**Kick-off: folding camera quadcopter for beginners**

Our toy customers want a first drone that a child can fly indoors or in calm, dry air, see through, and carry in a school bag. We will build a folding camera quadcopter, sold with our existing 2.4 GHz handset and a micro-USB B charging lead. It is a cheap product, and we plan 100,000 a year.

Targets:
- All-up mass 110 g. It carries nothing beyond its own camera and sensor.
- Ready to fly: within 300 × 300 mm in plan and 95 mm high.
- Packed: within 150 × 200 × 95 mm, without tools. Loose parts may lie beside it.
- One 3.7 V lithium cell, 15 W mean flight power, 0.11 h of hover per charge.
- Lift at least 1.3 times its own weight with the cell down to 3.5 V.
- A child changes the battery by hand, and can't put it in the wrong way round.
- Camera aimed by hand, from level to straight down. It must stay where it is put.
- Control at 70 m and live picture at 40 m in the open.
- It senses a wall on any of four sides from 0.4 m. A simpler version is sold without this, so the sensor must come off.
- Flown gently into a flat upright wall, it must not touch it with its blades.
- A 1 m fall onto a hard floor breaks nothing.
- A blocked rotor must not overheat anything (electric toy safety, EN IEC 62115).

We are a toy maker with a tool room, presses for plastics and sheet metal, machining, printing, painting and board assembly. Outside suppliers offer castings, wire parts, turned and headed parts, rubber, foam, motors, gears, bearings, fasteners, cells and radio modules.

The designer's answer:

Axes: x forward, y left, z up from the floor, origin under the thrust centre.

**What 110 g and 15 W allow**

1. *Load cases.* At 110 g each rotor lifts 27.5 g, or 0.27 N, in hover. The flight needs 15 W × 0.11 h = 1.65 Wh. A 550 mAh cell holds 3.7 × 0.55 = 2.04 Wh, so the target uses 81% of it. The hardest load is the fall, not flight.

2. *Large geared rotors.* Ideal air power is thrust times induced speed. A 113 mm rotor needs 0.27 N × 3.3 m/s = 0.9 W, so four take 3.6 W of the 15 W. Direct-driven 55 mm propellers would need 0.27 × 6.9 = 1.9 W each. Half the electrical power would have to reach the air, which small brushed motors and moulded blades can't do.

3. *Motor and gear.* Hover at the finished 127 g takes an estimated 3.1 mN·m at 6,000 rpm. An 8.5 × 20 mm coreless motor gives 0.9 mN·m at 1.5 A, too little to drive the rotor directly. One stage of 13 to 60 teeth, module 0.3, gives 0.9 × 4.62 × 0.9 = 3.7 mN·m, and 5.2 at 2 A. Two oiled bronze bushes, 26 mm apart, carry the 1.46 mm shaft. Ball bearings would add cost for a thrust under 0.5 N.

**Getting four rotors into a school bag**

4. *Where to fold.* A rigid airframe can't pack: with its blades turned to fit 200 mm one way, it is about 250 mm the other. Hinging whole limbs at the body also fails. A limb is 70 mm from body post to rotor, so the two on one side would swing past each other. I fix a shoulder to the body and hinge only the outer 34.5 mm. After 135° of fold, the rotors on one side stand 33 mm apart and their 23 mm drums clear by 10 mm.

5. *Holding the arm open.* Each arm turns on a 4 mm post. A spring finger clicks into a 0.8 mm notch at each end of travel. Each rotor spins the way its arm folds, so the drive's reaction presses the arm against its open stop. The finger resists an estimated 104 mN·m, or 3 N at the pod. It is a detent, not a lock.

6. *Guards.* Each is a rim on three spokes that snaps on the gear drum from below. It lies 18 mm below the blades' tips and passes them by 11.6 mm at its closest. A rim 10 mm further in would pass them by only 1.6 mm, and they would touch a wall beyond atan(1.6 / 18) = 5° of tilt. With guards on, the arms fold only 26°, so the guards come off for packing.

**A body that opens for wiring**

7. *Three layers.* With only two shells, boards and camera would have to be wired inside a closing case. A middle frame carries the flight board, button, camera and nose trim as one sub-assembly. The battery slides under its deck. Four screws pass up through lower shell and shoulders into the roof, and two more tie the nose.

8. *Materials.* The body, head and camera case are PP, which is lighter than ABS and tough in falls, with walls of 0.8 to 0.95 mm. Shoulders and arms are ABS of 0.9 to 0.95 mm, for stiffness and fits.

9. *Battery.* The pack has bevelled lower edges that match rails in the bay, so it enters one way up. Its grip reaches below the bay's floor and blocks it from going in tail first. A sprung tongue latches it. The charger board, with its micro-USB B socket, is inside, so a spare charges on its own.

**Seeing ahead, down and sideways**

10. *Camera.* It turns 90° on two trunnions under the nose. Friction holds it, since click stops would allow only set angles. Gravity asks at most 3.3 g × 10 mm = 0.3 mN·m, and two O-rings hold an estimated 10 mN·m. Its lowest sweep is 12 mm above the floor.

11. *Obstacle head.* Four infrared emitters flash in turn. One receiver looks up at a cone prism that gathers echoes from all sides, which saves three receivers. The head plugs on the roof, held by crush ribs.

**Current and leads**

12. *Blocked rotor.* A 0.56 Ω winding would draw 3.7 / 0.56 = 6.6 A. A shunt under each motor switch lets the controller hold it to 2 A, and then stop all four. Four motors at 2 A plus 0.35 A of electronics make 8.4 A, within the 10 A connector and the cell's 25 × 0.55 = 13.8 A.

13. *Leads.* Motor pairs run inside the arms and past the hinge posts, with a slack loop that pays out the 10 mm that folding takes. The lamp, head and video plugs have three, four and five ways, so none fits another's socket. Control and video have separate quarter-wave wire antennas.

**Making, at 100,000 a year**

- Body, limbs, guards, propellers, camera, head and battery case: injection moulded. Almost all use plain two-plate tools, so windows and notches open in the pull direction, and most shut-off edges lean 3.5°. Only the camera yoke and head cover need slides.
- Spur wheel: moulded acetal, keyed on a flat and held by an E-clip, so it can be changed.
- Rotor shaft: headed from steel wire, tapped, ground and nickel plated.
- Lens window and foam pads: die-cut.
- Three circuit boards: assembled in panels.
- Bought: motors with pinions, bushes, clips, screws, O-rings, lamps, switch, connectors, cell, camera module and Wi-Fi module.

**Assembly and service**

1. Press the bushes and motor into each arm. Add shaft, wheel and clip, then the pod base with its leg.
2. Lay the arm in its shoulder, close the plate and drive the pivot screw.
3. Build the camera into its yoke. Fit yoke, flight board, button and trim to the frame.
4. Put the video board and battery plug in the lower shell, add the frame, press on four limbs and connect the leads.
5. Plug in the head's lead, close the roof and drive six screws from below.
6. Fit propellers by hand of rotation, then guards, head and battery.

A propeller comes off with one screw. For a motor or wheel, remove the guard, then the shoulder's plate, which lies under the end of the base's wire cover, then the pod screw, and unclip the base; a motor also means taking off the wheel below it and, for its leads, opening the body.

**Check against the brief**

- Mass 110 g: **missed**, about 127 g estimated (rounded: body 48, battery 19, arms 41, propellers 5, guards 10, camera 3). Thin walls and deck windows don't recover it. Stronger limbs will add more, so we must ask our customers whether they accept a higher mass; the lift target allows at most 188 / 1.3 = 144 g, if tests bear out the estimated lift.
- No payload: **met**.
- 300 × 300 × 95 mm: **met**, 291 × 286 × 84 mm over guards and head.
- 150 × 200 × 95 mm packed: **met**, about 134 × 176 × 84 mm, but only with the blades on each side turned parallel, 40° from their arms. Laid closer to the arms, they cross.
- Packing without tools: **met** for the arms, which fold by hand at an estimated 3 N. The guards unsnap without a tool too, but the pull this takes is still to be worked out.
- One 3.7 V cell: **met**.
- 15 W: **missed** by estimate, 4.5 A × 3.7 V = 16.7 W. It grows with the mass and belongs in the same question; the cell must then be sized again for 0.11 h, and the pack with it.
- 0.11 h: **to be tested**. The whole cell gives 2.04 / 16.7 = 0.12 h, but 81% of it only 0.10 h.
- Lift 1.3 times weight: **to be tested**. An estimated 47 g a rotor at 3.5 V gives 188 / 127 = 1.5.
- Battery one way only: **met**. Upside down, it meets 1.6 mm rails with 0.3 mm of headroom; tail first, its grip reaches 1.5 mm below the floor. Changing it by a child's hand: **not shown**, until the forces of latch and plug are worked out and tried.
- Camera level to straight down: **met**, 0 to 90°. Its hold in flight is **to be tested**.
- 70 m control, 40 m picture: **to be tested**.
- Wall sensed at 0.4 m: **to be tested**. The removable head is **met**: no screw holds it to the roof, and its four pins unplug.
- Blades off a flat wall: **to be tested**. The margin is smallest when it meets the wall corner first: 11.6 mm, or atan(11.6 / 18) = 33° of tilt with the rim unbent. A knock at 0.4 m/s brings ½ × 0.127 × 0.4² = 0.010 J, or 10 N·mm. Rim and spokes together give an estimated 2 mm per newton, so they flex √(2 × 10 × 2) = 6.3 mm. That leaves 5.3 mm, or atan(5.3 / 18) = 16°, where gentle flight takes about 10°. A hard push flexes the rim further and can still let the blades touch.
- 1 m fall: **missed** by estimate. The shoulder sees about 100 MPa, and its ABS bears 42. Pushed sideways against its stop, a limb yields from about 8 N, so a rough hand can also damage it. Thicker limbs would add to a mass already over target. Even so, shoulders and arms need a stronger section, if need be also in a tougher plastic that bears the press fits and the bushes' oil, worked out for the fall and the sideways push and proved by drop tests.
- Blocked rotor, EN IEC 62115: **to be tested** with sound motor switches, **missed** if one fails closed, as the controller then can't cut the 6.6 A. Each motor's supply needs a fuse or a second cut-off, which isn't in the model yet.
- 100,000 a year: **not shown**. The processes suit it, but 4 × 100,000 = 400,000 each of arms, guards and pod bases need mould cavities and press hours that must still be planned.
- Cheap product: **not costed**. Parts, tools and assembly time must be priced before release.

The model that follows still has the old limbs and cell. The limbs and the missing motor cut-offs hold up its release, and so does the customers' answer on mass and power, which settles the cell.

design.py (build123d, millimetres) builds the pieces and their assembly, and ends with product, the parts list, where each made piece names the folder of its shop programs. Its other words: bodies: what moves as one, the first standing still; joins: how the copies of a body hold; joints: a tree, each at 0 in the pose drawn; stops: copies that meet at the end of a range; couples: gears, screws, belts and cables; followers: pushed along until they touch; cables: drawn only; order: each copy with the way it comes from, and how far; show: about six seconds of the product at work; limbs: a latch, tab or flap that bends as part of its piece; yearly: how many are made in a year; spec: the ratings, loads, sizes and flows of such a product; drives: what moves each axis; tools: tool points with their payload; balances: it walks, flies, swims or balances. Part 1 of 3:

FILE: design.py
"""Folding toy camera quadcopter: x forward, y left, z up, origin on the floor under the thrust centre."""
import functools
import math

from build123d import *


# ---- Moulding
WALL, FRAME_WALL = 0.9, 0.95  # PP copolymer: the body, which must be light and survive falls
SHOULDER_WALL, LIMB_WALL = 0.9, 0.95  # ABS: shoulders, plates and arms, which must be stiff and keep their fits
CASE_WALL = 0.8  # PP: head, camera and button
PP_WALL = 0.7  # pod bases and battery case
STOUT = 1.0  # ABS: yoke and caps
RIB, THIN_RIB = 1.1, 0.9
DRAFT = 1.0
FINE_DRAFT = 0.6  # ribs and long bores
SHUT_OFF = 3.5  # lean of the edges along which cavity and core shut on each other
CORNER_R = 0.45  # inside corners of shoulders and arms: half the wall
PLAY = 0.15
PRESS, LIGHT_PRESS, GLUE_GAP = 0.08, 0.03, 0.06  # on a diameter
SIDES = (1, -1)

# ---- Tapping screws 1.7
SCREW_D, SCREW_HEAD_D, SCREW_HEAD_H = 1.7, 3.2, 1.4
PILOT_D, CLEAR_D, WELL_D, BOSS_D = 1.3, 2.0, 3.6, 3.5

# ---- Skeleton
ROTOR_X, ROTOR_Y, ARM_ANGLE = 75.5, 73, 45
ARM_LENGTH, FOLD = 34.5, 135
PIVOT_X = ROTOR_X - ARM_LENGTH * math.cos(math.radians(ARM_ANGLE))
PIVOT_Y = ROTOR_Y - ARM_LENGTH * math.sin(math.radians(ARM_ANGLE))
TILT_X, TILT_Z, TILT = 55, 25, 90
# name, side in x, side in y, heading of the arm, angle of the propeller; the rear right propeller has the hand of its diagonal, as flight needs
CORNERS = [("front left", 1, 1, 45, -8), ("rear left", -1, 1, 135, 54), ("rear right", -1, -1, 225, 108), ("front right", 1, -1, 315, 80)]

# ---- Body: outlines are half plans (x, y, corner radius) from tail to nose
BELLY_Z, DECK_Z, SEAM_Z, CHIN_Z = 19, 31.7, 43, 38
DECK_TOP = DECK_Z + FRAME_WALL
HALF, NOSE_HALF, FRONT_X = 21.5, 26.5, 43.5
TAIL = [(-60.5, 0, 60), (-55, HALF, 3)]
FLARE = [(6, HALF), (10.5, NOSE_HALF)]
BUTTRESS = [*FLARE, (17, NOSE_HALF), (18.6, HALF)]
NOSE = [(60.8, NOSE_HALF, 4), (81.5, 0, 37)]
TUB = [*TAIL, *BUTTRESS, (FRONT_X, HALF, 2)]
CHEEK_X = (38, 48, 50.5)
CHIN_TIERS = [(CHIN_Z, 9, 2.2), (SEAM_Z, 3, 0), (49.5, -0.2, -0.2)]  # height, set back at the nose, set in at the cheeks
BELLY_CHAMFER = 1.5
ROOF_ROWS = [(-62, 57.6), (14, 59.6)]  # x, height of the crown
ROOF_EDGE, ROOF_CROWN, ROOF_SLOPE = 14.3, 0.8, 25
TAIL_BEVEL_Z, TAIL_BEVEL = 52, 32
ROOF_PANEL, PANEL_DEPTH = [(-54.3, 0, 30), (-51.5, 12.8, 1), (4, 12.8)], 0.6
HOOD_REAR = (-3.5, 8, 1.5)
HOOD_ROWS = [  # x, crown z, valley y and z, ridge y and z, y of the flank at the seam
    (-5, 60.6, 9.5, 60.0, 14, 61.8, 27.5), (16, 61.4, 14.5, 60.1, 21, 62.8, 28.3), (36, 61.3, 15, 60.0, 21.5, 61.8, 28.3),
    (52, 59.7, 15, 58.2, 21.7, 58.9, 28.2), (64, 57.6, 15, 56.0, 22, 55.8, 28), (74, 54.4, 15, 53.2, 22, 52.4, 27.8)]
KITE_AT, KITE_NORMAL = (17.4, 21.3, 63), (-0.29, 0.71, 0.64)
HOOD_VENTS = [(38.5, 14.3), (65, 13)]
ARCH, ARCH_Z = (18.6, 49.6), 46.3
SEAT_Z, SEAT_PLAN = 61.8, [(-3.3, 7.6, 2), (1, 11, 2), (28, 11, 3)]
POST_X, POST_Y, POST_D = 33, 17.2, 5.1
BODY_POSTS = [(sx * POST_X, sy * POST_Y) for sx in SIDES for sy in SIDES]
BODY_SCREW_Z = SEAM_Z - SHOULDER_WALL - RIB
NOSE_SCREWS = [(53, 21.6 * s) for s in SIDES]  # they tie the chin to the roof
KEEL_X, KEEL_Y = 20, 11.6  # two ribs carry the chin past the notches for the shoulders
CHIN_VENT = (49, 56, 12.5, 18)  # x from, to, y from, to
LOCATING_RIBS = (-48, 0)
SKID_X, SKID_H = (-39, -29.5), 3
DECK_WINDOWS = [(-54, -46.5, -18, 18), (-44, -20, -13.5, 13.5), (-16.5, 15.5, -18.5, 18.5), (20.5, 41, -11, 11)]  # x from, to, y from, to
BELLY_VENTS, BELLY_VENT_Y = (28.2, 31.8, 35.4), 11.5
THUMB_WINDOW = [(-41, 13.8, 4), (-2, 13.8, 10), (12.5, 10.5, 2)]  # its sides close in under the pack's bevels and lift its nose to the plug

# ---- Nose trim and lamps
TRIM_TOP = [(0, 52.5), (14, 52.5), (23.6, 51.3)]  # y, z
TRIM_FOOT = [(24, 45), (19, 45.4), (12, 47.8), (0, 49)]
TRIM_FROM_X, TRIM_WALL = 56, 1.2
TRIM_RIBS = (6.6, 10.6)
TRIM_PEG_X, TRIM_PEG_D, TRIM_PEG_Z = 65.8, 1.8, (46.2, 48.9)  # pressed into the chin, it holds the trim until the roof is on
LAMP_X, LAMP_Y, LAMP_Z, LAMP_D = 60.8, 18, 49.2, 3
DIMPLE_Y, DIMPLE_D = 21.7, 2.2

# ---- Shoulders, about the fold pivot of the front left one
SHOULDER_Z, SHOULDER_R, SHOULDER_CHAMFER = 29, 8, 2.3
SHOULDER_HEADING, SHOULDER_FLARE, SHOULDER_REACH = 238, 6.3, 55
ROOT_Y = HALF + 0.1 - PIVOT_Y
SLOT_Z, SLOT_LENGTH = (31, 38.8), 27
RECESS_INSET, RECESS_DEPTH, RECESS_END = 4.3, 1.1, -19.5
TONGUE_HALF, TONGUE_DEPTH, TONGUE_LIP = 9, 2.7, 3.4
PIN_D, THRUST_D = 4, 6
PLATE_PEGS, PEG_D = [(-26, -23.6, 180), (-5.9, -23.6, 0)], 1.4  # x, y, heading of the rib to the wall
BRACE_Z = (36, 33)  # undersides of the ribs from the sleeve to the two pegs; the motor's leads pass under the first
DOWEL_AT, DOWEL_D, DOWEL_Z = (-13.7, -8), 2.5, 35.8
FINGER_LENGTH, FINGER_T, FINGER_Z = 11.5, (2.6, 1.4), 33.3  # thickness at the root and at the tip
DETENT_DEPTH, DETENT_PRELOAD, DETENT_R = 0.8, 0.2, 0.25
DETENT_FLANKS = (50, 25)  # steep against folding, gentle for opening

# ---- Arms and pods, about the rotor axis, x outward
ARM_HALF, ARM_Z, BAND_Z = 5.5, (31.15, 38.65), 35.8
POD_Z, DRUM_STEP_Z, DRUM_Z, TOWER_Z, SLEEVE_Z = 27, 40, 49.5, 62, 53.5
DRUM_R, CROWN_R, TOWER_D = 11.5, 10.4, 6.2
DRUM_ARCHES = [(0, 5.4), (93, 4.3), (-93, 4.3)]  # angle, half width; under the guard's collar
LEDGE_Z, CLIP_ANGLES, CLIP_HALF, CLIP_BARB = 36.4, (50, -50), 1.9, 0.6  # the pod base clips into two windows beside the leg
BARB_Z = LEDGE_Z + 0.25  # room for the barbs to click in, whatever the two mouldings scatter
GATE_FLAT_X = 10.95  # a flat on the drum's ledge keeps the gate's vestige off the guard
LUG_X, LUG_Y, LUG_Z = (-12.6, -9.7), 7.9, 41.1
SLEEVE_X, SLEEVE_R, SLEEVE_DRAFT = -13.6, 6.4, 2
VENT_R, VENT_ANGLES, WEB_ANGLES = 7, (0, 54, -54, 108, -108), (81, -81)
MODULE, PINION_TEETH, WHEEL_TEETH, SHIFT, BACKLASH = 0.3, 13, 60, 0.25, 0.06
MOTOR_X = -MODULE * (PINION_TEETH + WHEEL_TEETH) / 2 - 0.05  # opened for the mouldings' tolerance
MOTOR_D, MOTOR_LENGTH, MOTOR_Z, MOTOR_SHAFT_D, MOTOR_SHAFT_LENGTH = 8.5, 20, 31.4, 1, 5  # 8520 coreless motor
MOTOR_RIBS, WIRE_WAY_X = (0, 120, 240), -16.9
WHEEL_Z, WHEEL_FACE, PINION_Z, PINION_FACE = 27.7, 1.7, 27.3, 3
BUSH_BORE, BUSH_D, BUSH_LENGTH, BUSH_PRESS = 1.5, 3, 2, 0.04
BUSH_Z = (34, TOWER_Z + 0.2 - BUSH_LENGTH)
SHAFT_D, HEX_AF, HEX_Z = 1.46, 2.5, (TOWER_Z + 0.25, 66.4)
END_FLOAT, FLAT_DEPTH, FLAT_LENGTH = 0.5, 0.25, 3  # the wheel is keyed on a flat, between its shoulder and a clip
GROOVE_D, GROOVE_W, CLIP_D, CLIP_T = 1.2, 0.8, 2.9, 0.3  # DIN 6799 1.2; the groove is as wide as the grinding wheel, and the gear covers the rest
SHAFT_FOOT = WHEEL_Z - 1.1
BASE_SCREW_X = -24.5
LEG_TOP, LEG_FOOT = (5.7, 11.1, 4.7, 2.5), (6.6, 10.8, 3.4, 1.9)  # x from, to, half width, corner radius

# ---- Propellers
HUB_Z, HUB_D, CAP_D, CAP_Z = (TOWER_Z + 0.4, 70), 6.3, 7, 69.4  # the hub widens evenly to its cap, which would be an undercut over the blades
PROP_SCREW_Z = HEX_Z[1] + 1
BLADE_EDGE, BLADE_T, BLADE_CAMBER = 0.7, 0.88, 0.045  # the middle thins from BLADE_T at the root to BLADE_EDGE at the tip
ROOT_BLEND = 1.2  # each blade swells by this where it runs into the hub
BLADE_ROWS = [  # radius, leading edge y and z, trailing edge y and z
    (2.2, 1.6, 67.3, -1.6, 65.2), (6, 4.2, 67.8, -5.0, 63.2), (10.5, 6.3, 68.3, -8.9, 61.4), (15, 6.6, 68.6, -11.0, 60.9), (21, 6.0, 68.7, -11.0, 61.8),
    (29, 5.0, 68.8, -10.1, 63.2), (38, 3.9, 68.8, -9.0, 64.7), (46, 2.9, 68.8, -8.0, 66.0), (51.5, 2.0, 68.7, -7.0, 66.9), (54.8, 1.0, 68.5, -5.3, 67.4), (56.6, -0.4, 68.2, -2.6, 67.9)]

# ---- Guards
COLLAR_Z, COLLAR_R, COLLAR_BORE_R = (POD_Z - PP_WALL, 41), 12.65, 11.72
GUARD_R, GUARD_ARC, GUARD_Z, GUARD_T = 74.8, 71, (45.6, 49.8), 1.7  # the rim meets a wall before the blades do, even when tilted
GUARD_CENTRE = -6.5  # of the rim and the spokes
SPOKE_ANGLES = (0, 53, -53)
SPOKE_LINE = [(12, 35.8, 1.6, 3.7), (18, 35.8, 0.85, 3.7), (65, 40.8, 0.75, 2.8), (71.2, 45, 0.75, 2.8), (73.3, 45.7, 2, 2.8), (74.3, 45.7, 2, 2.8)]  # radius, underside, half width, height
SPOKE_BLEND = 0.9
HOOK_ANGLES, HOOK_D, HOOK_Z = (31, -31), 2.4, (25.1, 33.5)
BEAD_R, BEAD_ANGLES, BEAD_HALF, BEAD_RAMP = 10.55, (130, -130), 1.5, 28  # the ramp is measured from square

# ---- Camera, about its tilt axis: z along the lens, y up
CAM_HALF, CAM_FOOT, CAM_TOP, CAM_CROWN = 9.1, -10.7, 6.8, 17
CAM_FRONT, CAM_BACK = 9.5, -6.5
BEZEL, LENS_D, LENS_Z = (7.8, -7.6, 6.2), 11.7, 8
MODULE_Z, BARREL_D = 6.8, 3.8  # shoulder and lens barrel of the camera module
WINDOW_D, WINDOW_T = 10.6, 0.5
WINDOW_SEAT_R, WINDOW_LIP = WINDOW_D / 2 + PLAY, 0.3  # the seat's rim is hot-staked over the window's edge
CAM_CELLS = (0.5, 8.1, 7.3, 16)
CAM_SCREWS = [(6.2, -4.1), (-6.2, 4.1)]
CHEEK_R, CHEEK_END = 6.3, 12.9
TRUNNION_D, BEARING_WALL, RING_AT, RING_CORD = 4, (CAM_HALF - CASE_WALL, 11.1), 9.8, 1  # O-ring 4 x 1
KEY_T, KEY_R = 1.2, 5.1
YOKE_R, YOKE_Y = 7.2, (13.2, 19)
YOKE_SCREWS = [(46.7, 9 * s) for s in SIDES]
YOKE_BAR = (44, 46.9, 49.4, 1.6)  # rear edge, front edge at the ends and in the middle, thickness

# ---- Head and button
NECK_X, NECK_D, RING_D, SPIGOT_D, SPIGOT_Z = 6, 16, 18.4, 13, 58.9
NECK_BLOCK, NECK_RIB = (21.5, 5.3), (2, 0.45)  # front face and half width; width and height of the ribs beside its corners
PLUG_X, SPIGOT_RIBS = NECK_X - 1.5, (45, 135, 225, 315)  # off centre, so that the head plugs on one way only
HEAD_X, HEAD_HALF, HEAD_Z = (-5.8, 25.4), 10.6, (69, 82.8)
HEAD_LEDGE, HEAD_PANEL = (10, 11.6, 76.3), (11.3, 12.7, 77.8)  # x where it ends, half width, top
HEAD_BEVELS, HEAD_RECESS, RECESS_RIB = (0.9, 0.6, 1.1), (13, 6.8, 0.3), (3.6, 11.5, 0.35)  # half length, half width, depth; x from, to, half width
HEAD_SLOTS, HEAD_SLOT_Z = [-3.2 + 2.2 * k for k in range(6)], 75.8
EYE_Z, EYE_D, EYE_CROWN, EYE_STEM_D, HEAD_MID = 75.8, 5.2, 1.3, 3.6, 9.8
HEAD_SCREWS, HEAD_BOARD_Z = [(-1.9, 6.9), (21.4, -7.1)], 74
RECEIVER_ROOM = (HEAD_MID - 1.9, HEAD_MID + 3.9, -4.2, 4.2)
PRISM_H, PRISM_CONE = 1.6, 1.2  # the cone in the top lens turns level light down to the receiver
HEAD_BOARD, PLUG_PITCH, PLUG_SIZE = (-4.4, 24, 9.2), 2, (8.4, 3.2, 4.3)
BUTTON_PLAN, BUTTON_Z, BUTTON_SEAT_Z = [(-14.5, 8.5, 6), (-4.5, 8.5, 1.5)], 60, 56.4
SWITCH_X, SWITCH_H, SWITCH_TRAVEL, PLUNGER_D, PLUNGER_GRIP = -9.5, 7, 0.2, 2.5, 3

# ---- Boards and battery
BOARD_T, BOARD_Z, BOARD_HALF = 0.8, 38, (22.5, 18.5)
BOARD_SCREWS, BOARD_PEGS = [(19 * s, 15 * s) for s in SIDES], [(19 * s, -15 * s) for s in SIDES]
MOTOR_PLUGS = [(12 * sx, 15 * sy) for _, sx, sy, _, _ in CORNERS]
POWER_PADS, HEAD_PLUG, VIDEO_PLUG, LAMP_PLUG = (17.5, 0), (0, -15.2), (19, -9.2), (19.9, 8.2)
VIDEO_X, VIDEO_HALF, VIDEO_Z = (22, 41.8), 12, 23.9
VIDEO_SCREWS, VIDEO_PEGS = [(24.5, 9.5)], [(39.3, -9.5)]
PACK_HALF, PACK_FRONT, PACK_Z, PACK_KEY = 14, 15, (BELLY_Z + WALL + 0.05, 30.75), 1.9  # the bevelled lower edges let it in one way up only
MOUTH_HALF = PACK_HALF + 0.05  # at the floor, where the pack is bevelled
PACK_PLAN = [(-60.3, 0, 50), (-56.7, PACK_HALF, 1.5), (PACK_FRONT, PACK_HALF, 1.5)]
CELL, CELL_CIRCUIT, CELL_X, CELL_Z = (40, 25, 7), (3, 21, 5), -15.1, PACK_Z[0] + PP_WALL
PAD, PAD_X = (20, 18, 4.5), -18  # the lid squeezes it by a third
WELD_RIDGE = (0.5, 0.35)  # width and height of the energy director
LATCH_X, LATCH_HALF, LATCH_T, BARB_X, BARB_H, BARB_GAP = (-52, -36.5), 4.5, 1.5, (-51, -47.5), 1, 0.5
GRIP_X, GRIP_HALF = (-57.9, -56.9), 4
CHARGER_X, CHARGER_HALF, CHARGER_Z, LEDGE_Y = (-56.9, -41), 10.5, 26.2, 8.7
JACK_HALF, JACK_Z, JACK_DEPTH = 4, 25.7, 5.5


# ---- Sketches and features that all pieces use
CUT, KEEP = Mode.SUBTRACT, Mode.INTERSECT


def slope(angle):
    return math.tan(math.radians(angle))


def polar(radius, angle):
    return radius * math.cos(math.radians(angle)), radius * math.sin(math.radians(angle))


def outline(corners):
    """A sketch through corners (x, y, radius), anticlockwise, to be drawn at any inset and height."""
    def wire(inset=0.0, z=0.0):
        points, runs = [Vector(c[0], c[1], z) for c in corners], []
        for k, point in enumerate(points):
            a, b = (point - points[k - 1]).normalized(), (points[(k + 1) % len(points)] - point).normalized()
            turn = math.atan2(a.cross(b).Z, a.dot(b))
            inward = Vector(-a.Y - b.Y, a.X + b.X).normalized()
            point += inward * (inset / math.cos(turn / 2))
            if len(corners[k]) < 3:
                runs.append([point])
                continue
            radius = max(corners[k][2] - inset * math.copysign(1, turn), 0.2)
            reach = radius * math.tan(abs(turn) / 2)
            runs.append([point - a * reach, point + inward * math.copysign(radius / math.cos(turn / 2) - radius, turn), point + b * reach])
        edges = []
        for run, following in zip(runs, runs[1:] + runs[:1]):
            edges += [Edge.make_three_point_arc(*run)] if len(run) > 1 else []
            edges.append(Edge.make_line(run[-1], following[0]))
        return Wire(edges)
    return wire


def plan(half):
    """The same, mirrored about the x axis."""
    return outline([(x, -y, *r) for x, y, *r in half] + [c for c in half[::-1] if c[1]])


def oblong(x0, x1, y0, y1, radius=None):
    (x0, x1), (y0, y1) = sorted((x0, x1)), sorted((y0, y1))
    return outline([(x, y, radius) if radius else (x, y) for x, y in ((x0, y0), (x1, y0), (x1, y1), (x0, y1))])


def lobe(first, second):
    """A sketch round two circles (x, y, radius)."""
    def wire(inset=0.0, z=0.0):
        heading = math.degrees(math.atan2(second[1] - first[1], second[0] - first[0]))
        spread = math.degrees(math.acos((first[2] - second[2]) / math.dist(first[:2], second[:2])))
        on = lambda c, angle: Vector(c[0], c[1], z) + Vector(*polar(c[2] - inset, heading + angle))
        return Wire([Edge.make_three_point_arc(on(first, spread), on(first, 180), on(first, -spread)), Edge.make_line(on(first, -spread), on(second, -spread)),
                     Edge.make_three_point_arc(on(second, -spread), on(second, 0), on(second, spread)), Edge.make_line(on(second, spread), on(first, spread))])
    return wire


def hexagon(across_flats):
    return outline([polar(across_flats / math.sqrt(3), 60 * k) for k in range(6)])


def tiers(*wires, mode=Mode.ADD):
    """A straight-sided loft through outlines."""
    add(Solid.make_loft(wires, ruled=True), mode=mode)


def pad(sketch, z0, z1, inset=0.0, draft=DRAFT, mode=Mode.ADD, edge=0.0):
    """A drafted extrusion that is widest at z0, with its far edge chamfered."""
    lean, way = abs(z1 - z0) * slope(draft), math.copysign(1, z1 - z0)
    ends = [sketch(inset + lean, z1 - way * edge), sketch(inset + lean + edge, z1)] if edge else [sketch(inset + lean, z1)]
    tiers(sketch(inset, z0), *ends, mode=mode)


def block(x0, x1, y0, y1, z0, z1, draft=0.0, mode=Mode.ADD):
    pad(oblong(x0, x1, y0, y1), z0, z1, draft=draft, mode=mode)


def turned(profile, mode=Mode.ADD, arc=360, start=0):
    """A profile (radius, z) revolved about z."""
    add(Solid.revolve(Face(Wire.make_polygon([(*polar(r, start), z) for r, z in profile])), arc, Axis.Z), mode=mode)


def boss(d, z0, z1, draft=DRAFT, mode=Mode.ADD):
    """A round boss that is d across at z0 and narrows toward z1."""
    turned([(0, z0), (d / 2, z0), (d / 2 - abs(z1 - z0) * slope(draft), z1), (0, z1)], mode)


def bore(d, z0, z1, draft=0.0, lead=0.0):
    """A hole from its mouth at z0, with a lead-in."""
    mouth = [(d / 2 + lead, z0), (d / 2, z0 + math.copysign(lead, z1 - z0))] if lead else [(d / 2, z0)]
    turned([(0, z0), *mouth, (d / 2 - abs(z1 - z0) * slope(draft), z1), (0, z1)], CUT)


def screw_boss(face, root, depth, draft=DRAFT):
    """A boss from the wall at root to its face, cored for a tapping screw."""
    boss(BOSS_D + 2 * abs(face - root) * slope(draft), root, face, draft)
    bore(PILOT_D + 0.05, face, face + math.copysign(depth, root - face), FINE_DRAFT + 0.1, 0.25)


def board_peg(face, root):
    """A post that carries a board and locates it by a hole."""
    boss(CLEAR_D + 1.1, root, face)
    turned([(0, face), (CLEAR_D / 2 - 0.05, face), (CLEAR_D / 2 - 0.05, face + BOARD_T), (CLEAR_D / 2 - 0.35, face + BOARD_T + 0.4), (0, face + BOARD_T + 0.4)])


def gripper(d, z0, z1):
    """A hexagonal hole for a round peg: its flats crush, so that it grips over the mouldings' whole tolerance."""
    pad(hexagon(d - PRESS), z0, z1, draft=0, mode=CUT)
    turned([(0, z0), (0.6 * d + 0.05, z0), (d / 2 - 0.1, z0 + math.copysign(0.3, z1 - z0)), (0, z0 + math.copysign(0.3, z1 - z0))], CUT)


def inside_corners(part, where, longer=4):
    """The sharp inside corners of a part whose middles lie where the test says."""
    normals = {edge: [] for edge in part.edges() if edge.length > longer and where(edge @ 0.5)}
    for face in part.faces():
        for edge in face.edges():
            if edge in normals:
                normals[edge].append(face.normal_at(edge @ 0.5))
    return [edge for edge, n in normals.items() if n[0].get_angle(n[-1]) > 50 and part.is_inside(edge @ 0.5 + (n[0] - n[-1]) * 0.02)]


def corners_at(part, *levels):
    return inside_corners(part, lambda p: any(abs(p.Z - z) < 0.02 for z in levels))


def strip(profile, half, z0, z1, draft=FINE_DRAFT):
    """The part of a turned ring (radius, z) that lies about +x, widest at z0."""
    with BuildPart() as part:
        turned(profile)
        block(5, 20, -half, half, z0, z1, draft, KEEP)
    return part.part


def across(side_view, y0, y1, mode=Mode.ADD):
    """A side view (x, z) extruded across y."""
    extrude(Face(Wire.make_polygon([(x, y0, z) for x, z in side_view])), y1 - y0, dir=(0, 1, 0), mode=mode)


def along(half_front_view, x0, x1, mode=Mode.ADD):
    """Half a front view (y, z), mirrored and extruded along x."""
    points = [(x0, y, z) for y, z in half_front_view] + [(x0, -y, z) for y, z in half_front_view[::-1] if y]
    extrude(Face(Wire.make_polygon(points)), x1 - x0, dir=(1, 0, 0), mode=mode)


def turns(angles, x=0.0, y=0.0):
    return Locations(*[Location((x, y, 0), angle) for angle in angles])


def other_hand(shape):
    with BuildPart() as piece:
        add(shape)
        mirror(about=Plane.XZ, mode=Mode.REPLACE)
    return piece.part


def gear_face(teeth, shift, z):
    """Involute teeth of 20 degrees, the first on the x axis."""
    pitch = MODULE * teeth / 2
    base, tip, root = pitch * math.cos(math.radians(20)), pitch + MODULE * (1 + shift), pitch - MODULE * (1.25 - shift)
    involute = lambda r: math.tan(a := math.acos(min(base / r, 1))) - a
    half = lambda r: math.degrees((MODULE * (math.pi / 2 + 2 * shift * slope(20)) - BACKLASH / 2) / (2 * pitch) + involute(pitch) - involute(r))
    radii, edges = [max(base, root), (max(base, root) + tip) / 2, tip], []
    for k in range(teeth):
        at = lambda r, side, step=0: Vector(*polar(r, 360 * (k + step) / teeth + side * half(r)), z)
        edges += [Edge.make_three_point_arc(*[at(r, -1) for r in radii]), Edge.make_line(at(tip, -1), at(tip, 1)),
                  Edge.make_three_point_arc(*[at(r, 1) for r in radii[::-1]]), Edge.make_line(at(root, 1), at(root, -1, 1))]
        if root < base:
            edges += [Edge.make_line(at(root, -1), at(base, -1)), Edge.make_line(at(base, 1), at(root, 1))]
    return Face(Wire(edges))


# ---- Skins of the body: inset 0 is the outside, inset WALL the room
@functools.cache
def roof(inset):
    """All that lies under the crowned rear roof and its two sloping facets."""
    sections = []
    for x, crown in ROOF_ROWS:
        top, edge, wide = crown - inset, ROOF_EDGE - inset * slope(ROOF_SLOPE / 2), HALF + 5
        eave = top - ROOF_CROWN - (wide - edge) * slope(ROOF_SLOPE)
        flank = [(x, edge, top - ROOF_CROWN), (x, wide, eave), (x, wide, DECK_Z), (x, -wide, DECK_Z), (x, -wide, eave), (x, -edge, top - ROOF_CROWN)]
        sections.append(Wire([*Wire.make_polygon(flank, close=False).edges(), Edge.make_three_point_arc(flank[-1], (x, 0, top), flank[0])]))
    return Solid.make_loft(sections, ruled=True)


def hood(inset):
    """The front hood: a crowned middle between two ridges, and a long facet down each side."""
    sections = []
    for x, crown, valley_y, valley_z, ridge_y, ridge_z, flank_y in HOOD_ROWS:
        drop = inset * 1.05
        foot = (flank_y - drop + 5 * (flank_y - ridge_y) / (ridge_z - SEAM_Z), SEAM_Z - 5)
        half = [(valley_y + 0.1 * inset, valley_z - drop), (ridge_y - 0.7 * inset, ridge_z - 1.3 * inset), foot]
        flank = [(x, y, z) for y, z in half] + [(x, -y, z) for y, z in half[::-1]]
        sections.append(Wire([*Wire.make_polygon(flank, close=False).edges(), Edge.make_three_point_arc(flank[-1], (x, 0, crown - drop), flank[0])]))
    return Solid.make_loft(sections)


@functools.cache
def upper_skin(inset):
    foot, top = SEAM_Z - inset, SEAT_Z + 5
    with BuildPart() as rear:
        pad(plan([*TAIL, (FLARE[1][0] + 3, HALF)]), foot, top, inset)
        wide_tail = [TAIL[0], (2 * TAIL[1][0] - TAIL[0][0], 2 * HALF), (60, 2 * HALF)]
        pad(plan(wide_tail), SEAM_Z - 2, top, inset * 1.2 - (TAIL_BEVEL_Z - SEAM_Z + 2) * slope(TAIL_BEVEL), TAIL_BEVEL, KEEP)
        add(roof(inset), mode=KEEP)
    with BuildPart() as panel:
        pad(plan(ROOF_PANEL), top, TAIL_BEVEL_Z, -inset - 1.5, 10)
        add(roof(inset + PANEL_DEPTH), mode=CUT)
    with BuildPart() as front:
        pad(plan([HOOD_REAR, (FLARE[0][0] - 0.3, HALF - 0.4), FLARE[1], *NOSE]), foot, top, inset * 1.03)
        add(hood(inset), mode=KEEP)
        for s in SIDES:
            normal = Vector(KITE_NORMAL[0], s * KITE_NORMAL[1], KITE_NORMAL[2]).normalized()
            with Locations(Plane(Vector(KITE_AT[0], s * KITE_AT[1], KITE_AT[2]) - normal * inset, z_dir=normal)):
                block(-40, 40, -40, 40, 0, 15, mode=CUT)
    with BuildPart() as skin:
        add(rear.part)
        add(panel.part, mode=CUT)
        add(front.part)
        pad(plan(SEAT_PLAN), SEAT_Z - 3, SEAT_Z - 1.15 * inset, inset)
    return skin.part


def trim_outline(grow=0.0):
    return [(y + grow * (y > 20), z + grow) for y, z in TRIM_TOP] + [(y + grow * (y > 20), z - grow) for y, z in TRIM_FOOT]


def nose_opening(grow):
    """The notch in the upper shell that the trim and the chin fill."""
    return trim_outline(grow)[:len(TRIM_TOP)] + [(TRIM_FOOT[0][0] + grow + (TRIM_FOOT[0][1] - SEAM_Z + 2) * slope(SHUT_OFF), SEAM_Z - 2), (0, SEAM_Z - 2)]


def arch(grow=0.0):
    """The air inlet over each front shoulder."""
    x0, x1, top = ARCH[0] - grow, ARCH[1] + grow, ARCH_Z + grow
    return [(x0 - 0.2, SEAM_Z - 2), (x1 + 0.2, SEAM_Z - 2), (x1, top - 2), (x1 - 2, top), (x0 + 2, top), (x0, top - 2)]


SOCKET_POCKET, SOCKET_Z = oblong(-PLUG_SIZE[1] / 2, PLUG_SIZE[1] / 2, -PLUG_SIZE[0] / 2, PLUG_SIZE[0] / 2), SPIGOT_Z - 0.1 - PLUG_SIZE[2]


def make_upper_shell():
    with BuildPart() as ribs:  # they back the trim
        for y in TRIM_RIBS:
            for s in SIDES:
                block(NOSE[0][0], 80, s * y, s * (y + RIB + 0.3), SEAT_Z, TRIM_FOOT[2][1] - 0.5, FINE_DRAFT)
        pad(plan([(40, NOSE_HALF), *NOSE]), SEAT_Z, SEAM_Z, TRIM_WALL + 0.1, FINE_DRAFT, KEEP)
        pad(plan([(30, NOSE_HALF), *NOSE]), SEAM_Z, SEAT_Z, TRIM_WALL + 2, FINE_DRAFT, CUT)
        add(upper_skin(WALL / 2), mode=KEEP)
    with BuildPart() as inside:
        with Locations(*BODY_POSTS):
            screw_boss(SEAM_Z, SEAT_Z + 2, 12, FINE_DRAFT)
        pad(plan(BUTTON_PLAN), BUTTON_Z, BUTTON_SEAT_Z, -WALL - 0.3)
        add(upper_skin(WALL / 2), mode=KEEP)
    with BuildPart() as nose_posts:
        with Locations(*NOSE_SCREWS):
            screw_boss(CHIN_Z + FRAME_WALL, SEAT_Z, 12, FINE_DRAFT)
        with BuildPart(mode=KEEP):
            add(upper_skin(WALL / 2))
            block(0, 80, -30, 30, CHIN_Z, SEAM_Z)
    with BuildPart() as well:  # four crush ribs grip the head's spigot
        boss(SPIGOT_D + 0.5, SEAT_Z + 0.1, SPIGOT_Z - 0.1)
        with turns(SPIGOT_RIBS):
            across([((SPIGOT_D - 0.1) / 2, SPIGOT_Z - 1), (8, SPIGOT_Z - 1), (8, SEAT_Z), (SPIGOT_D / 2 + 0.25, SEAT_Z), ((SPIGOT_D - 0.1) / 2, SEAT_Z - 0.6)], -0.5, 0.5, CUT)
    with BuildPart() as shell:
        add(upper_skin(0))
        add(upper_skin(WALL), mode=CUT)
        add(inside.part)
        add(nose_posts.part)
        along(nose_opening(0.05), NOSE[0][0], 80, CUT)
        add(ribs.part)
        across(arch(), HALF, 30, CUT)
        across(arch(), -30, -HALF, CUT)
        pad(plan(BUTTON_PLAN), SEAT_Z - 0.5, BUTTON_SEAT_Z - 1, -PLAY - 0.1, FINE_DRAFT, CUT)
        # the head's seat: a ring, a well for the spigot, and a pocket whose two ledges back the socket and pass the plug on its lead
        with Locations((NECK_X, 0)):
            turned([(NECK_D / 2 + PLAY, SEAT_Z - 0.3), (RING_D / 2, SEAT_Z - 0.3), (RING_D / 2, SEAT_Z + 0.9), (RING_D / 2 - 0.4, SEAT_Z + 1.3), (NECK_D / 2 + PLAY, SEAT_Z + 1.3)], arc=260, start=50)
            boss(SPIGOT_D + 2 * WALL + 0.5, SEAT_Z - 0.3, SPIGOT_Z - 0.1 - WALL)
            add(well.part, mode=CUT)
        with Locations((PLUG_X, 0)):
            pad(SOCKET_POCKET, SPIGOT_Z - 0.5, SOCKET_Z - WALL, -WALL - 0.05)
            tiers(SOCKET_POCKET(PRESS / 2 + 0.005, SOCKET_Z), SOCKET_POCKET(-0.005, SPIGOT_Z), mode=CUT)
            block(0.05 - PLUG_SIZE[1] / 2, PLUG_SIZE[1] / 2 - 0.05, 1 - PLUG_SIZE[0] / 2, PLUG_SIZE[0] / 2 - 1, SOCKET_Z - 2, SOCKET_Z + 0.1, mode=CUT)
        for x, y in HOOD_VENTS:
            for s in SIDES:
                pad(lobe((x - 1, s * y, 0.6), (x + 1, s * y, 0.6)), SEAT_Z + 1, TRIM_TOP[0][1] + 0.5, draft=0, mode=CUT)
    return shell.part


def make_nose_trim():
    with BuildPart() as flange:  # lies behind the upper shell's edge
        pad(plan([(40, NOSE_HALF), *NOSE]), TRIM_TOP[0][1] - 2.4, TRIM_TOP[0][1] + 0.9, TRIM_WALL - 0.1, 0)
        pad(plan([(30, NOSE_HALF), *NOSE]), SEAM_Z, SEAT_Z, TRIM_WALL + THIN_RIB, 0, CUT)
        block(TRIM_FROM_X, 80, -6, 6, SEAM_Z, SEAT_Z, mode=KEEP)
    with BuildPart() as barrels:
        for s in SIDES:
            with Locations(Plane((0, s * LAMP_Y, LAMP_Z), z_dir=(1, 0, 0))):
                boss(LAMP_D + 2.3, 70, LAMP_X + 1)
    with BuildPart() as trim:
        pad(plan([(40, NOSE_HALF), *NOSE]), SEAM_Z, SEAT_Z)
        with BuildPart(mode=CUT):
            pad(plan([(30, NOSE_HALF), *NOSE]), SEAM_Z - 1, SEAT_Z + 1, TRIM_WALL)
            add(barrels.part, mode=CUT)
        along(trim_outline(), TRIM_FROM_X + 2, 80, KEEP)
        add(flange.part)
        (tip, root), r = TRIM_PEG_Z, TRIM_PEG_D / 2
        block(TRIM_PEG_X - r - 0.2, 70.5, -r - 0.1, r + 0.1, root, root + 1.5)
        with Locations((TRIM_PEG_X, 0)):
            turned([(0, tip), (r - 0.3, tip), (r, tip + 0.4), (r, root), (0, root)])
        for s in SIDES:
            with Locations(Plane((0, s * LAMP_Y, LAMP_Z), z_dir=(1, 0, 0))):
                bore(LAMP_D + GLUE_GAP, LAMP_X, 70)
                turned([(0, LAMP_X + 3.6), (LAMP_D / 2 + 0.1, LAMP_X + 3.6), (LAMP_D / 2 + 1.2, 70), (0, 70)], CUT)
            with Locations(Plane((0, s * DIMPLE_Y, LAMP_Z - 0.7), z_dir=(1, 0, 0))):
                bore(DIMPLE_D, 70, LAMP_X)
    return trim.part


def chin_plan(back, narrow):
    side, cheek = HALF - narrow / 10, NOSE_HALF - narrow
    return plan([(CHEEK_X[0], side - 0.05), (CHEEK_X[1], side - 0.05), (CHEEK_X[2], cheek), (NOSE[0][0] - 0.6 * back, cheek, NOSE[0][2]), (NOSE[1][0] - back, 0, NOSE[1][2] - 2)])


@functools.cache
def frame_skin(inset):
    flare = [(x + inset / 4, y) for x, y in FLARE]
    with BuildPart() as skin:
        pad(plan([*TAIL, *flare, *TUB[len(TAIL + FLARE):]]), SEAM_Z + inset, DECK_Z + inset, inset)
        tiers(*[chin_plan(back, narrow)(inset * 1.2, z + inset * (z != SEAM_Z)) for z, back, narrow in CHIN_TIERS])
    return skin.part


def camera_pocket(inset):
    """Room in the chin for the camera's crown."""
    return oblong(TILT_X - 1.4 - inset, 80, -CAM_HALF - 0.6 - inset, CAM_HALF + 0.6 + inset), CHIN_Z - 1, TILT_Z + CAM_CROWN + 1.2 + inset


def tongue_notches(mode, grow=0.0):
    """Notches for the shoulders' tongues; they widen upward."""
    top, foot = SEAM_Z + 1, DECK_TOP - grow
    lean = (top - foot) * slope(SHUT_OFF)
    half, reach = TONGUE_HALF + PLAY + grow + lean, HALF + 1 + lean
    for sx in SIDES:
        block(sx * POST_X - half, sx * POST_X + half, -reach, reach, top, foot, SHUT_OFF, mode)


def make_frame():
    with BuildPart() as above:  # only the chin stands above the seam
        block(-70, 90, -35, 35, SEAM_Z, SEAT_Z)
        along([(0, SEAM_Z - 1), (TRIM_FOOT[0][0] + 0.07, SEAM_Z - 1), *[(y - 0.1 * (y > 20), z - 0.05) for y, z in TRIM_FOOT]], NOSE[0][0] + 0.1, 85, CUT)
    with BuildPart() as pocket:
        pad(*camera_pocket(THIN_RIB))
        add(frame_skin(WALL / 2), mode=KEEP)
    with BuildPart() as frame:
        add(frame_skin(0))
        add(frame_skin(FRAME_WALL), mode=CUT)
        add(above.part, mode=CUT)
        add(pocket.part)
        pad(*camera_pocket(0), mode=CUT)
        pad(oblong(TILT_X - 0.5, TRIM_PEG_X - 2.5, -CAM_HALF + 0.5, CAM_HALF - 0.5, 1.5), SEAM_Z, SEAM_Z + 2, draft=0, mode=CUT)  # lets air out
        tongue_notches(CUT)
        with Locations(*BODY_POSTS):
            bore(POST_D + 0.45, DECK_Z, SEAM_Z, lead=0.3)
        for window in DECK_WINDOWS:
            pad(oblong(*window, 2.5), DECK_Z - 1, DECK_Z + 2, draft=0, mode=CUT)
        for s in SIDES:
            tiers(oblong(KEEL_X, FRONT_X - 0.5, s * KEEL_Y, s * (KEEL_Y + RIB + 0.02))(0, DECK_Z + 0.5), oblong(POST_X + 3, FRONT_X - 0.5, s * (KEEL_Y + 0.06), s * (KEEL_Y + RIB - 0.04))(0, CHIN_Z + 0.5))
        for s in SIDES:  # air inlets beside the camera
            pad(oblong(*CHIN_VENT[:2], s * CHIN_VENT[2], s * CHIN_VENT[3], 1.5), CHIN_Z - 1, CHIN_Z + 2, draft=0, mode=CUT)
        with Locations(*NOSE_SCREWS):
            bore(CLEAR_D, CHIN_Z, CHIN_Z + 2)
        with Locations(*BOARD_SCREWS):
            screw_boss(BOARD_Z, DECK_Z + 0.5, 5.2)
        with Locations(*BOARD_PEGS):
            board_peg(BOARD_Z, DECK_Z + 0.5)
        block(PACK_FRONT + 2.5, PACK_FRONT + 2.5 + THIN_RIB, -3, 3, DECK_Z + 0.3, PACK_Z[1] + 0.1)  # keeps the battery plug down
        for x, y in YOKE_SCREWS:  # ribs tie the yoke's bosses to the camera's pocket
            block(x, TILT_X - 1.8, y - 0.5, y + 0.5, CHIN_Z + 0.5, SEAM_Z - 0.5, FINE_DRAFT)
        with Locations(*YOKE_SCREWS):
            boss(BOSS_D + 0.4, CHIN_Z + 0.5, SEAM_Z + 0.5, 2)
            bore(PILOT_D, CHIN_Z, SEAM_Z + 1, lead=0.25)
        with Locations((TRIM_PEG_X, 0)):
            boss(BOSS_D + 0.3, camera_pocket(WALL / 2)[2], TRIM_PEG_Z[1])
            bore(TRIM_PEG_D - PRESS, TRIM_PEG_Z[1], SEAM_Z, lead=0.2)
        for x in LOCATING_RIBS:  # they stand inside the upper shell's rim
            for s in SIDES:
                block(x - 0.65, x + 0.65, s * (HALF - WALL - 0.1), s * (HALF - 2.8), DECK_Z + 0.5, SEAM_Z + 1.8, FINE_DRAFT)
                block(x - 0.55, x + 0.55, s * (HALF - 0.5), s * (HALF - 2), DECK_Z + 0.5, SEAM_Z - 0.5, FINE_DRAFT)
    return frame.part


def tub(inset, mode=Mode.ADD):
    step = (SEAM_Z - DECK_Z) * slope(DRAFT)
    pad(plan(TUB), DECK_Z + inset, BELLY_Z + inset, inset + step, mode=mode, edge=BELLY_CHAMFER - 0.6 * inset)


def jack_backing(way, floor, thickness):
    """A rib behind one half of the battery's connector, tied to the wall in front of it by two webs that the connector lies on."""
    back = PACK_FRONT + way * (JACK_DEPTH + 0.05)
    block(back, back + way * thickness, -3.2, 3.2, floor - 0.3, JACK_Z + 1.8, FINE_DRAFT)
    for s in SIDES:
        block(PACK_FRONT + way * 0.6, back + way * 0.5, s * 2, s * (2 + WALL + 0.1), floor - 0.3, JACK_Z, FINE_DRAFT)


def battery_mouth(mode, grow=0.0):
    """The opening in the tail; it widens upward."""
    top, foot = DECK_Z + 1, BELLY_Z + WALL - grow
    half = MOUTH_HALF + grow + (top - foot) * slope(SHUT_OFF)
    block(-62, -52, -half, half, top, foot, SHUT_OFF, mode)


def make_lower_shell():
    floor, post_top = BELLY_Z + WALL, SEAM_Z - SHOULDER_WALL
    with BuildPart() as shell:
        tub(0)
        for s in SIDES:  # skids
            skid = lobe((SKID_X[0], s * POST_Y, 3.25), (SKID_X[1], s * POST_Y, 3.25))
            pad(skid, BELLY_Z + BELLY_CHAMFER, BELLY_Z - SKID_H)
            pad(skid, BELLY_Z - SKID_H - 1, BELLY_Z, THIN_RIB, mode=CUT)
        tub(WALL, CUT)
        battery_mouth(CUT)
        block(-65, GRIP_X[1] + 2, -MOUTH_HALF, MOUTH_HALF, BELLY_Z - 1, floor + 0.5, mode=CUT)  # leaves a nail room ahead of the pack's grip
        for x, y in BODY_POSTS:
            s = math.copysign(1, y)
            block(x - 0.6, x + 0.6, y, s * (HALF - 0.7), floor + 0.5, DECK_Z - 0.1, FINE_DRAFT)
        with Locations(*BODY_POSTS):
            boss(POST_D + 2 * (post_top - floor) * slope(FINE_DRAFT), floor, post_top, FINE_DRAFT)
            bore(WELL_D + 0.45, BELLY_Z - SKID_H - 1, BODY_SCREW_Z, FINE_DRAFT)
            bore(CLEAR_D, post_top, BELLY_Z)
        for x in LOCATING_RIBS:  # ribs that guide the battery
            for s in SIDES:
                block(x - 0.5, x + 0.5, s * (PACK_HALF + 0.15), s * (HALF - 0.7), floor + 0.5, DECK_Z - 4, FINE_DRAFT)
                block(x - 0.5, x + 0.5, s * (PACK_HALF + 0.15), s * (HALF - 1.6), floor - 0.3, floor + 0.5)
        for s in SIDES:  # rails in the mouth's corners stop a pack that is upside down
            rail = [(PACK_HALF - PACK_KEY + 0.1, floor - 0.3), (PACK_HALF + 1, floor - 0.3), (PACK_HALF + 1, floor + PACK_KEY - 0.3), (PACK_HALF, floor + PACK_KEY - 0.3), (PACK_HALF - PACK_KEY + 0.1, floor - 0.2)]
            extrude(Face(Wire.make_polygon([(GRIP_X[1] + 2, s * y, z) for y, z in rail])), LOCATING_RIBS[0] - GRIP_X[1] - 2, dir=(1, 0, 0))
        # the wall that stops the battery and holds its plug
        block(PACK_FRONT, PACK_FRONT + 1.2, -6, 6, floor - 0.3, PACK_Z[1], FINE_DRAFT)
        block(PACK_FRONT - 1, PACK_FRONT + 3, -JACK_HALF - 0.1, JACK_HALF + 0.1, DECK_Z, JACK_Z, FINE_DRAFT, CUT)
        jack_backing(1, floor, RIB)
        block(BARB_X[0] - BARB_GAP, BARB_X[1] + 4, -LATCH_HALF - 1, LATCH_HALF + 1, BELLY_Z - 1, floor + 1, mode=CUT)  # the latch's window
        with Locations(*VIDEO_SCREWS):
            boss(BOSS_D + 0.1, floor - 0.3, VIDEO_Z)
            bore(PILOT_D, VIDEO_Z, BELLY_Z - 1, lead=0.25)
        with Locations(*VIDEO_PEGS):
            board_peg(VIDEO_Z, floor - 0.3)
        pad(plan(THUMB_WINDOW), BELLY_Z - 1, floor + 1, draft=0, mode=CUT)
        for x in BELLY_VENTS:
            pad(lobe((x, -BELLY_VENT_Y, 1), (x, BELLY_VENT_Y, 1)), BELLY_Z - 1, floor + 1, draft=0, mode=CUT)
        block(FRONT_X - 3, FRONT_X + 1, -3, 3, DECK_Z + 1, DECK_Z - 3, SHUT_OFF, CUT)  # way for the camera's flex
    return shell.part


FLANGE_Z = BUTTON_SEAT_Z - 0.4  # clear of the roof, so that no tolerance holds the switch pressed


def make_button():
    """The cap is pressed on the switch's plunger, and the roof goes over it."""
    top = BOARD_Z + BOARD_T + SWITCH_H
    with BuildPart() as button:
        pad(plan(BUTTON_PLAN), FLANGE_Z, BUTTON_Z, edge=0.5)
        pad(plan(BUTTON_PLAN), FLANGE_Z - CASE_WALL, FLANGE_Z, -0.7, 0)
        pad(plan(BUTTON_PLAN), BUTTON_SEAT_Z - 2, BUTTON_Z - STOUT, CASE_WALL, mode=CUT)
        with Locations((SWITCH_X, 0)):
            boss(PLUNGER_D + 2 * CASE_WALL + 0.3, BUTTON_Z - 0.5, top - PLUNGER_GRIP, FINE_DRAFT)
            bore(PLUNGER_D - PRESS, top - PLUNGER_GRIP, top, lead=0.3)
            bore(PLUNGER_D - 0.5, top, BUTTON_Z - STOUT, FINE_DRAFT)
        block(SWITCH_X - 0.3, SWITCH_X + 0.3, -7, 7, BUTTON_Z - 0.15, BUTTON_Z + 1, mode=CUT)
    return button.part


# ---- Shoulders
SHOULDER = lobe((0, 0, SHOULDER_R), (*polar(SHOULDER_REACH, SHOULDER_HEADING), SHOULDER_R + SHOULDER_REACH * math.sin(math.radians(SHOULDER_FLARE))))
TONGUE_X = POST_X - PIVOT_X


def slot(z0, z1, inset=0.0, mode=CUT):
    """The opening that the arm swings through; one end of it is the stop for the open arm."""
    with turns([ARM_ANGLE]):
        pad(outline([(0, -ARM_HALF), (14, -ARM_HALF), (14, 14), (-SLOT_LENGTH + 2, 14), (-SLOT_LENGTH, 0), (0, 0)]), z0, z1, inset - (ARM_Z[0] - z0) * slope(DRAFT), mode=mode)


def tongue(inset, z0, mode=Mode.ADD):
    block(TONGUE_X - TONGUE_HALF + inset, TONGUE_X + TONGUE_HALF - inset, ROOT_Y - TONGUE_DEPTH - 3 * inset, ROOT_Y + 0.6 + 2 * inset, z0, SEAM_Z - inset, FINE_DRAFT, mode)


def shoulder_skin(inset):
    with BuildPart() as skin:
        pad(SHOULDER, SHOULDER_Z - inset, SEAM_Z - inset, inset, edge=SHOULDER_CHAMFER - 0.6 * inset)
        block(-80, 20, ROOT_Y + 1.15 * inset, 20, SHOULDER_Z - 1, SEAM_Z + 1, FINE_DRAFT, KEEP)
        with BuildPart(mode=CUT):
            pad(SHOULDER, SEAM_Z + 1, SEAM_Z - RECESS_DEPTH - inset, RECESS_INSET - 0.5 - 1.05 * inset, 15)
            block(-80, 20, RECESS_END - inset, 20, SEAM_Z + 2, SHOULDER_Z, 15, KEEP)
    return skin.part


FINGER_Y = -ARM_HALF - 0.3

STOP_POST = outline([(-FINGER_LENGTH + 0.12, -ARM_HALF + 0.02), (-14.3, -ARM_HALF + 0.02), (-16.3, -8.1), (-15.2, -10.4), (-12.4, -10.4), (-FINGER_LENGTH + 0.12, -9.2)])
PIVOT_SCREW_Z = SLOT_Z[0] - THIN_RIB
DETENT_TIP = -ARM_HALF + 0.1 + DETENT_DEPTH
DETENT_HALF, DETENT_HEEL = 1.8, 1.35  # how far the tooth reaches on its gentle and on its steep side


def detent(preload=0.0):
    """The notch in the arm's barrel; the finger's tooth has the same form, and is moulded further in by its preload."""
    steep, gentle = (math.radians(flank) for flank in DETENT_FLANKS)
    rise = DETENT_R * (math.cos((steep - gentle) / 2) / math.cos((steep + gentle) / 2) - 1)
    apex, foot = DETENT_TIP + preload + rise, FINGER_Y - 0.1
    return outline([(-(apex - foot) / math.tan(steep), foot), (DETENT_HALF, foot), (DETENT_HALF, apex - DETENT_HALF * math.tan(gentle)), (0, apex, DETENT_R)])


def notches(mode):
    """A notch for each end of the fold, in either hand."""
    with BuildPart() as cutters:
        with turns((-ARM_ANGLE, -ARM_ANGLE - FOLD), -ARM_LENGTH):
            pad(detent(), BAND_Z - 0.1, ARM_Z[1] + 1, draft=0)
        mirror(about=Plane.XZ)
    add(cutters.part, mode=mode)


@functools.cache
def make_shoulder_a():
    ceiling, foot, lip = SEAM_Z - RECESS_DEPTH - SHOULDER_WALL, DECK_TOP + 0.05, ROOT_Y - WALL - 0.25
    post = (TONGUE_X, POST_Y - PIVOT_Y)
    sleeve_d, roof = POST_D + 2 * SHOULDER_WALL + 0.45, SEAM_Z - SHOULDER_WALL
    with BuildPart() as braces:
        for (x, y, _), under in zip(PLATE_PEGS, BRACE_Z):
            with turns([math.degrees(math.atan2(y - post[1], x - post[0]))], *post):
                block(0, math.dist((x, y), post), -0.55, 0.55, SEAM_Z - 0.4, under, FINE_DRAFT)
    with BuildPart() as coves:  # braces and sleeve run into the roof with a radius
        block(-40, 10, -40, 0, roof, roof + 0.3)
        add(braces.part)
        with Locations(post):
            boss(sleeve_d, SEAM_Z, foot, FINE_DRAFT)
        fillet(inside_corners(coves.part, lambda p: abs(p.Z - roof) < 0.02, 0), CORNER_R)
        block(-40, 10, ROOT_Y - TONGUE_DEPTH + 0.2, RECESS_END - 2, roof - 1, roof + 0.2, mode=KEEP)
        with BuildPart(mode=KEEP):
            add(shoulder_skin(SHOULDER_WALL / 2))
            tongue(SHOULDER_WALL / 2, foot)
        with Locations(post):
            boss(sleeve_d - 1, foot, SEAM_Z, 0, CUT)
    with BuildPart() as ribs:
        for x, y, heading in PLATE_PEGS:
            with turns([heading], x, y):
                block(-PEG_D / 2 - 0.15, 4, -PEG_D / 2 - 0.15, PEG_D / 2 + 0.15, SEAM_Z, SHOULDER_Z + LIMB_WALL + 0.3, FINE_DRAFT)
        with Locations(DOWEL_AT):  # pressed into the plate's post
            turned([(0, DOWEL_Z), (DOWEL_D / 2 - 0.3, DOWEL_Z), (DOWEL_D / 2, DOWEL_Z + 0.3), (DOWEL_D / 2, ARM_Z[1]), (DOWEL_D / 2 + 0.3, SEAM_Z), (0, SEAM_Z)])
        add(shoulder_skin(SHOULDER_WALL / 2), mode=KEEP)
        add(braces.part)
    with BuildPart() as room:
        add(shoulder_skin(SHOULDER_WALL))
        fillet(room.faces().sort_by(Axis.Z)[-1].inner_wires()[0].edges(), CORNER_R)
    with BuildPart() as shoulder:
        add(shoulder_skin(0))
        fillet(corners_at(shoulder.part, SEAM_Z - RECESS_DEPTH), CORNER_R)
        tongue(0, foot)
        add(room.part, mode=CUT)
        tongue(SHOULDER_WALL, SHOULDER_Z - 1, CUT)
        # a buttress behind the stop of the open arm
        turned([(ARM_HALF + 0.5, SLOT_Z[0] - 0.8), (SHOULDER_R - 0.4, SLOT_Z[0] - 0.8), (SHOULDER_R - 0.6, SEAM_Z - SHOULDER_CHAMFER), (ARM_HALF + 0.3, SEAM_Z - 0.6)], arc=50, start=-42)
        slot(SHOULDER_Z - 1, SLOT_Z[1])
        add(ribs.part)
        for s in SIDES:  # two tabs stand inside the roof's rim
            block(TONGUE_X + s * (TONGUE_HALF - 4.5), TONGUE_X + s * (TONGUE_HALF - 0.5), lip - STOUT, lip, SEAM_Z - 0.3, SEAM_Z + TONGUE_LIP, FINE_DRAFT)
        with Locations(post):  # a sleeve, pressed on the lower shell's post and braced to both flanks, carries the limb's bending
            boss(sleeve_d, SEAM_Z, foot, FINE_DRAFT)
            bore(POST_D + 2 * (SEAM_Z - SHOULDER_WALL - foot) * slope(FINE_DRAFT) - LIGHT_PRESS, foot, SEAM_Z - SHOULDER_WALL, FINE_DRAFT, 0.2)
            bore(CLEAR_D, SEAM_Z, SEAM_Z - 2)
        with Locations(*[peg[:2] for peg in PLATE_PEGS]):  # two pegs, pressed into the plate, close the section at its root
            turned([(0, SHOULDER_Z), (PEG_D / 2 - 0.15, SHOULDER_Z), (PEG_D / 2, SHOULDER_Z + 0.15), (PEG_D / 2, SHOULDER_Z + 1.5), (0, SHOULDER_Z + 1.5)])
        boss(THRUST_D, ceiling + 0.3, SLOT_Z[1])
        turned([(0, SLOT_Z[0]), (PIN_D / 2 - 0.4, SLOT_Z[0]), (PIN_D / 2 - 0.1, SLOT_Z[0] + 0.3), (PIN_D / 2, SLOT_Z[1]), (0, SLOT_Z[1])])
        bore(PILOT_D + 0.05, SLOT_Z[0], ceiling - 1, FINE_DRAFT, 0.25)
        fillet(corners_at(shoulder.part, ceiling), CORNER_R)
        fillet(inside_corners(shoulder.part, lambda p: p.Y < RECESS_END and foot < p.Z < SLOT_Z[1] + 1), CORNER_R)  # the upright corners at the root
        fillet(inside_corners(shoulder.part, lambda p: p.X > ARM_HALF - 0.5 and p.Y < -PIN_D), CORNER_R)  # the buttress
        fillet(inside_corners(shoulder.part, lambda p: p.Z > roof + 0.5 and p.Y < lip - STOUT / 2, 3), 0.3)  # the backs of the tabs
        fillet(corners_at(shoulder.part, SLOT_Z[1]), 0.25)  # the pivot post's root lies in the lead-in of the arm's bore
        add(coves.part)
    return shoulder.part


def make_shoulder_b():
    return other_hand(make_shoulder_a())


def finger(grow=0.0):
    """The detent's spring tapers, so that it is evenly strained."""
    root, tip = -FINGER_LENGTH - 0.5 * (not grow), DETENT_HALF + 0.2 + grow
    return outline([(root, FINGER_Y - FINGER_T[0] - grow), (tip, FINGER_Y - FINGER_T[1] - grow), (tip, FINGER_Y + grow), (root, FINGER_Y + grow)])


def finger_window(z0, z1, mode):
    pad(finger(0.2), z1, z0, draft=-SHUT_OFF, mode=mode)
    block(-DETENT_HEEL - 0.2, DETENT_HALF + 0.4, FINGER_Y, DETENT_TIP + DETENT_PRELOAD + 0.2, z1, z0, -SHUT_OFF, mode)


@functools.cache
def make_shoulder_plate_a():
    floor = SHOULDER_Z + LIMB_WALL
    with BuildPart() as sill:
        pad(SHOULDER, SHOULDER_Z, SLOT_Z[0])
        pad(SHOULDER, SLOT_Z[0] + 1, floor, LIMB_WALL, mode=CUT)
        slot(SHOULDER_Z - 1, SLOT_Z[1], PLAY, KEEP)
    with BuildPart() as plate:
        pad(SHOULDER, SHOULDER_Z, floor, SHOULDER_WALL + PLAY)
        block(TONGUE_X - TONGUE_HALF - 2, 20, ROOT_Y + SHOULDER_WALL + 2 * PLAY, 20, SHOULDER_Z - 1, SEAM_Z, mode=KEEP)
        with Locations(*[peg[:2] for peg in PLATE_PEGS]):
            gripper(PEG_D, floor, SHOULDER_Z)
        add(sill.part)
        boss(THRUST_D, floor - 0.3, SLOT_Z[0])
        bore(WELL_D, SHOULDER_Z, PIVOT_SCREW_Z)
        bore(CLEAR_D, SLOT_Z[0], SHOULDER_Z)
        # a hollow post stops the folded arm and carries the detent finger, and the shoulder's dowel holds its top
        pad(STOP_POST, floor - 0.3, ARM_Z[1], draft=FINE_DRAFT)
        finger_window(SHOULDER_Z - 1, FINGER_Z, CUT)
        pad(finger(), FINGER_Z, ARM_Z[1], draft=FINE_DRAFT)
        pad(detent(DETENT_PRELOAD), BAND_Z + 0.1, ARM_Z[1], draft=0)
        with Locations(DOWEL_AT):
            gripper(DOWEL_D, ARM_Z[1], DOWEL_Z)
            bore(DOWEL_D - 0.15, DOWEL_Z, floor, FINE_DRAFT)
    return plate.part


def make_shoulder_plate_b():
    return other_hand(make_shoulder_plate_a())


# ---- Arm with its pod
SLEEVE = lobe((SLEEVE_X, 0, SLEEVE_R), (MOTOR_X, 0, SLEEVE_R))
GEAR_Z = ARM_Z[0]  # the gears lie below the arm, in the pod base
BEAM = lobe((-ARM_LENGTH, 0, ARM_HALF), (SLEEVE_X, 0, ARM_HALF))
MOTOR_TOP = MOTOR_Z + MOTOR_LENGTH
BASE_SCREW_Z = ARM_Z[0] + SCREW_HEAD_H


def drum(inset):
    """The gear drum's profile: a skirt under the guard's collar, and the crown."""
    step, top = DRUM_STEP_Z - inset, DRUM_Z - inset
    edge = [(CROWN_R - inset - 0.1, top)] if inset else [(CROWN_R - 0.1, top - 0.4), (CROWN_R - 0.5, top)]
    return [(0, GEAR_Z - inset), (DRUM_R - inset, GEAR_Z - inset), (DRUM_R - inset - 0.1, step), (CROWN_R - inset, step), *edge, (0, top)]


def drum_windows(mode=CUT):
    """Windows for the pod base's clips and the guard's beads, open upward past the crown."""
    ring = [(CROWN_R + 0.04, LEDGE_Z), (DRUM_R + 1, LEDGE_Z), (DRUM_R + 1, DRUM_STEP_Z + 0.3), (CROWN_R, DRUM_STEP_Z + 0.3), (CROWN_R, DRUM_STEP_Z)]
    for angles, half in ((CLIP_ANGLES, CLIP_HALF), (BEAD_ANGLES, BEAD_HALF)):
        window = strip(ring, half + 0.2, LEDGE_Z, DRUM_STEP_Z + 1, -SHUT_OFF)
        with turns(angles):
            add(window, mode=mode)


def drum_arches(grow=0.0, mode=CUT):
    for angle, half in DRUM_ARCHES:
        with turns([angle]):
            block(CROWN_R - 2, DRUM_R + 1, -half - grow, half + grow, GEAR_Z - 1, DRUM_STEP_Z - LIMB_WALL + grow, SHUT_OFF, mode)
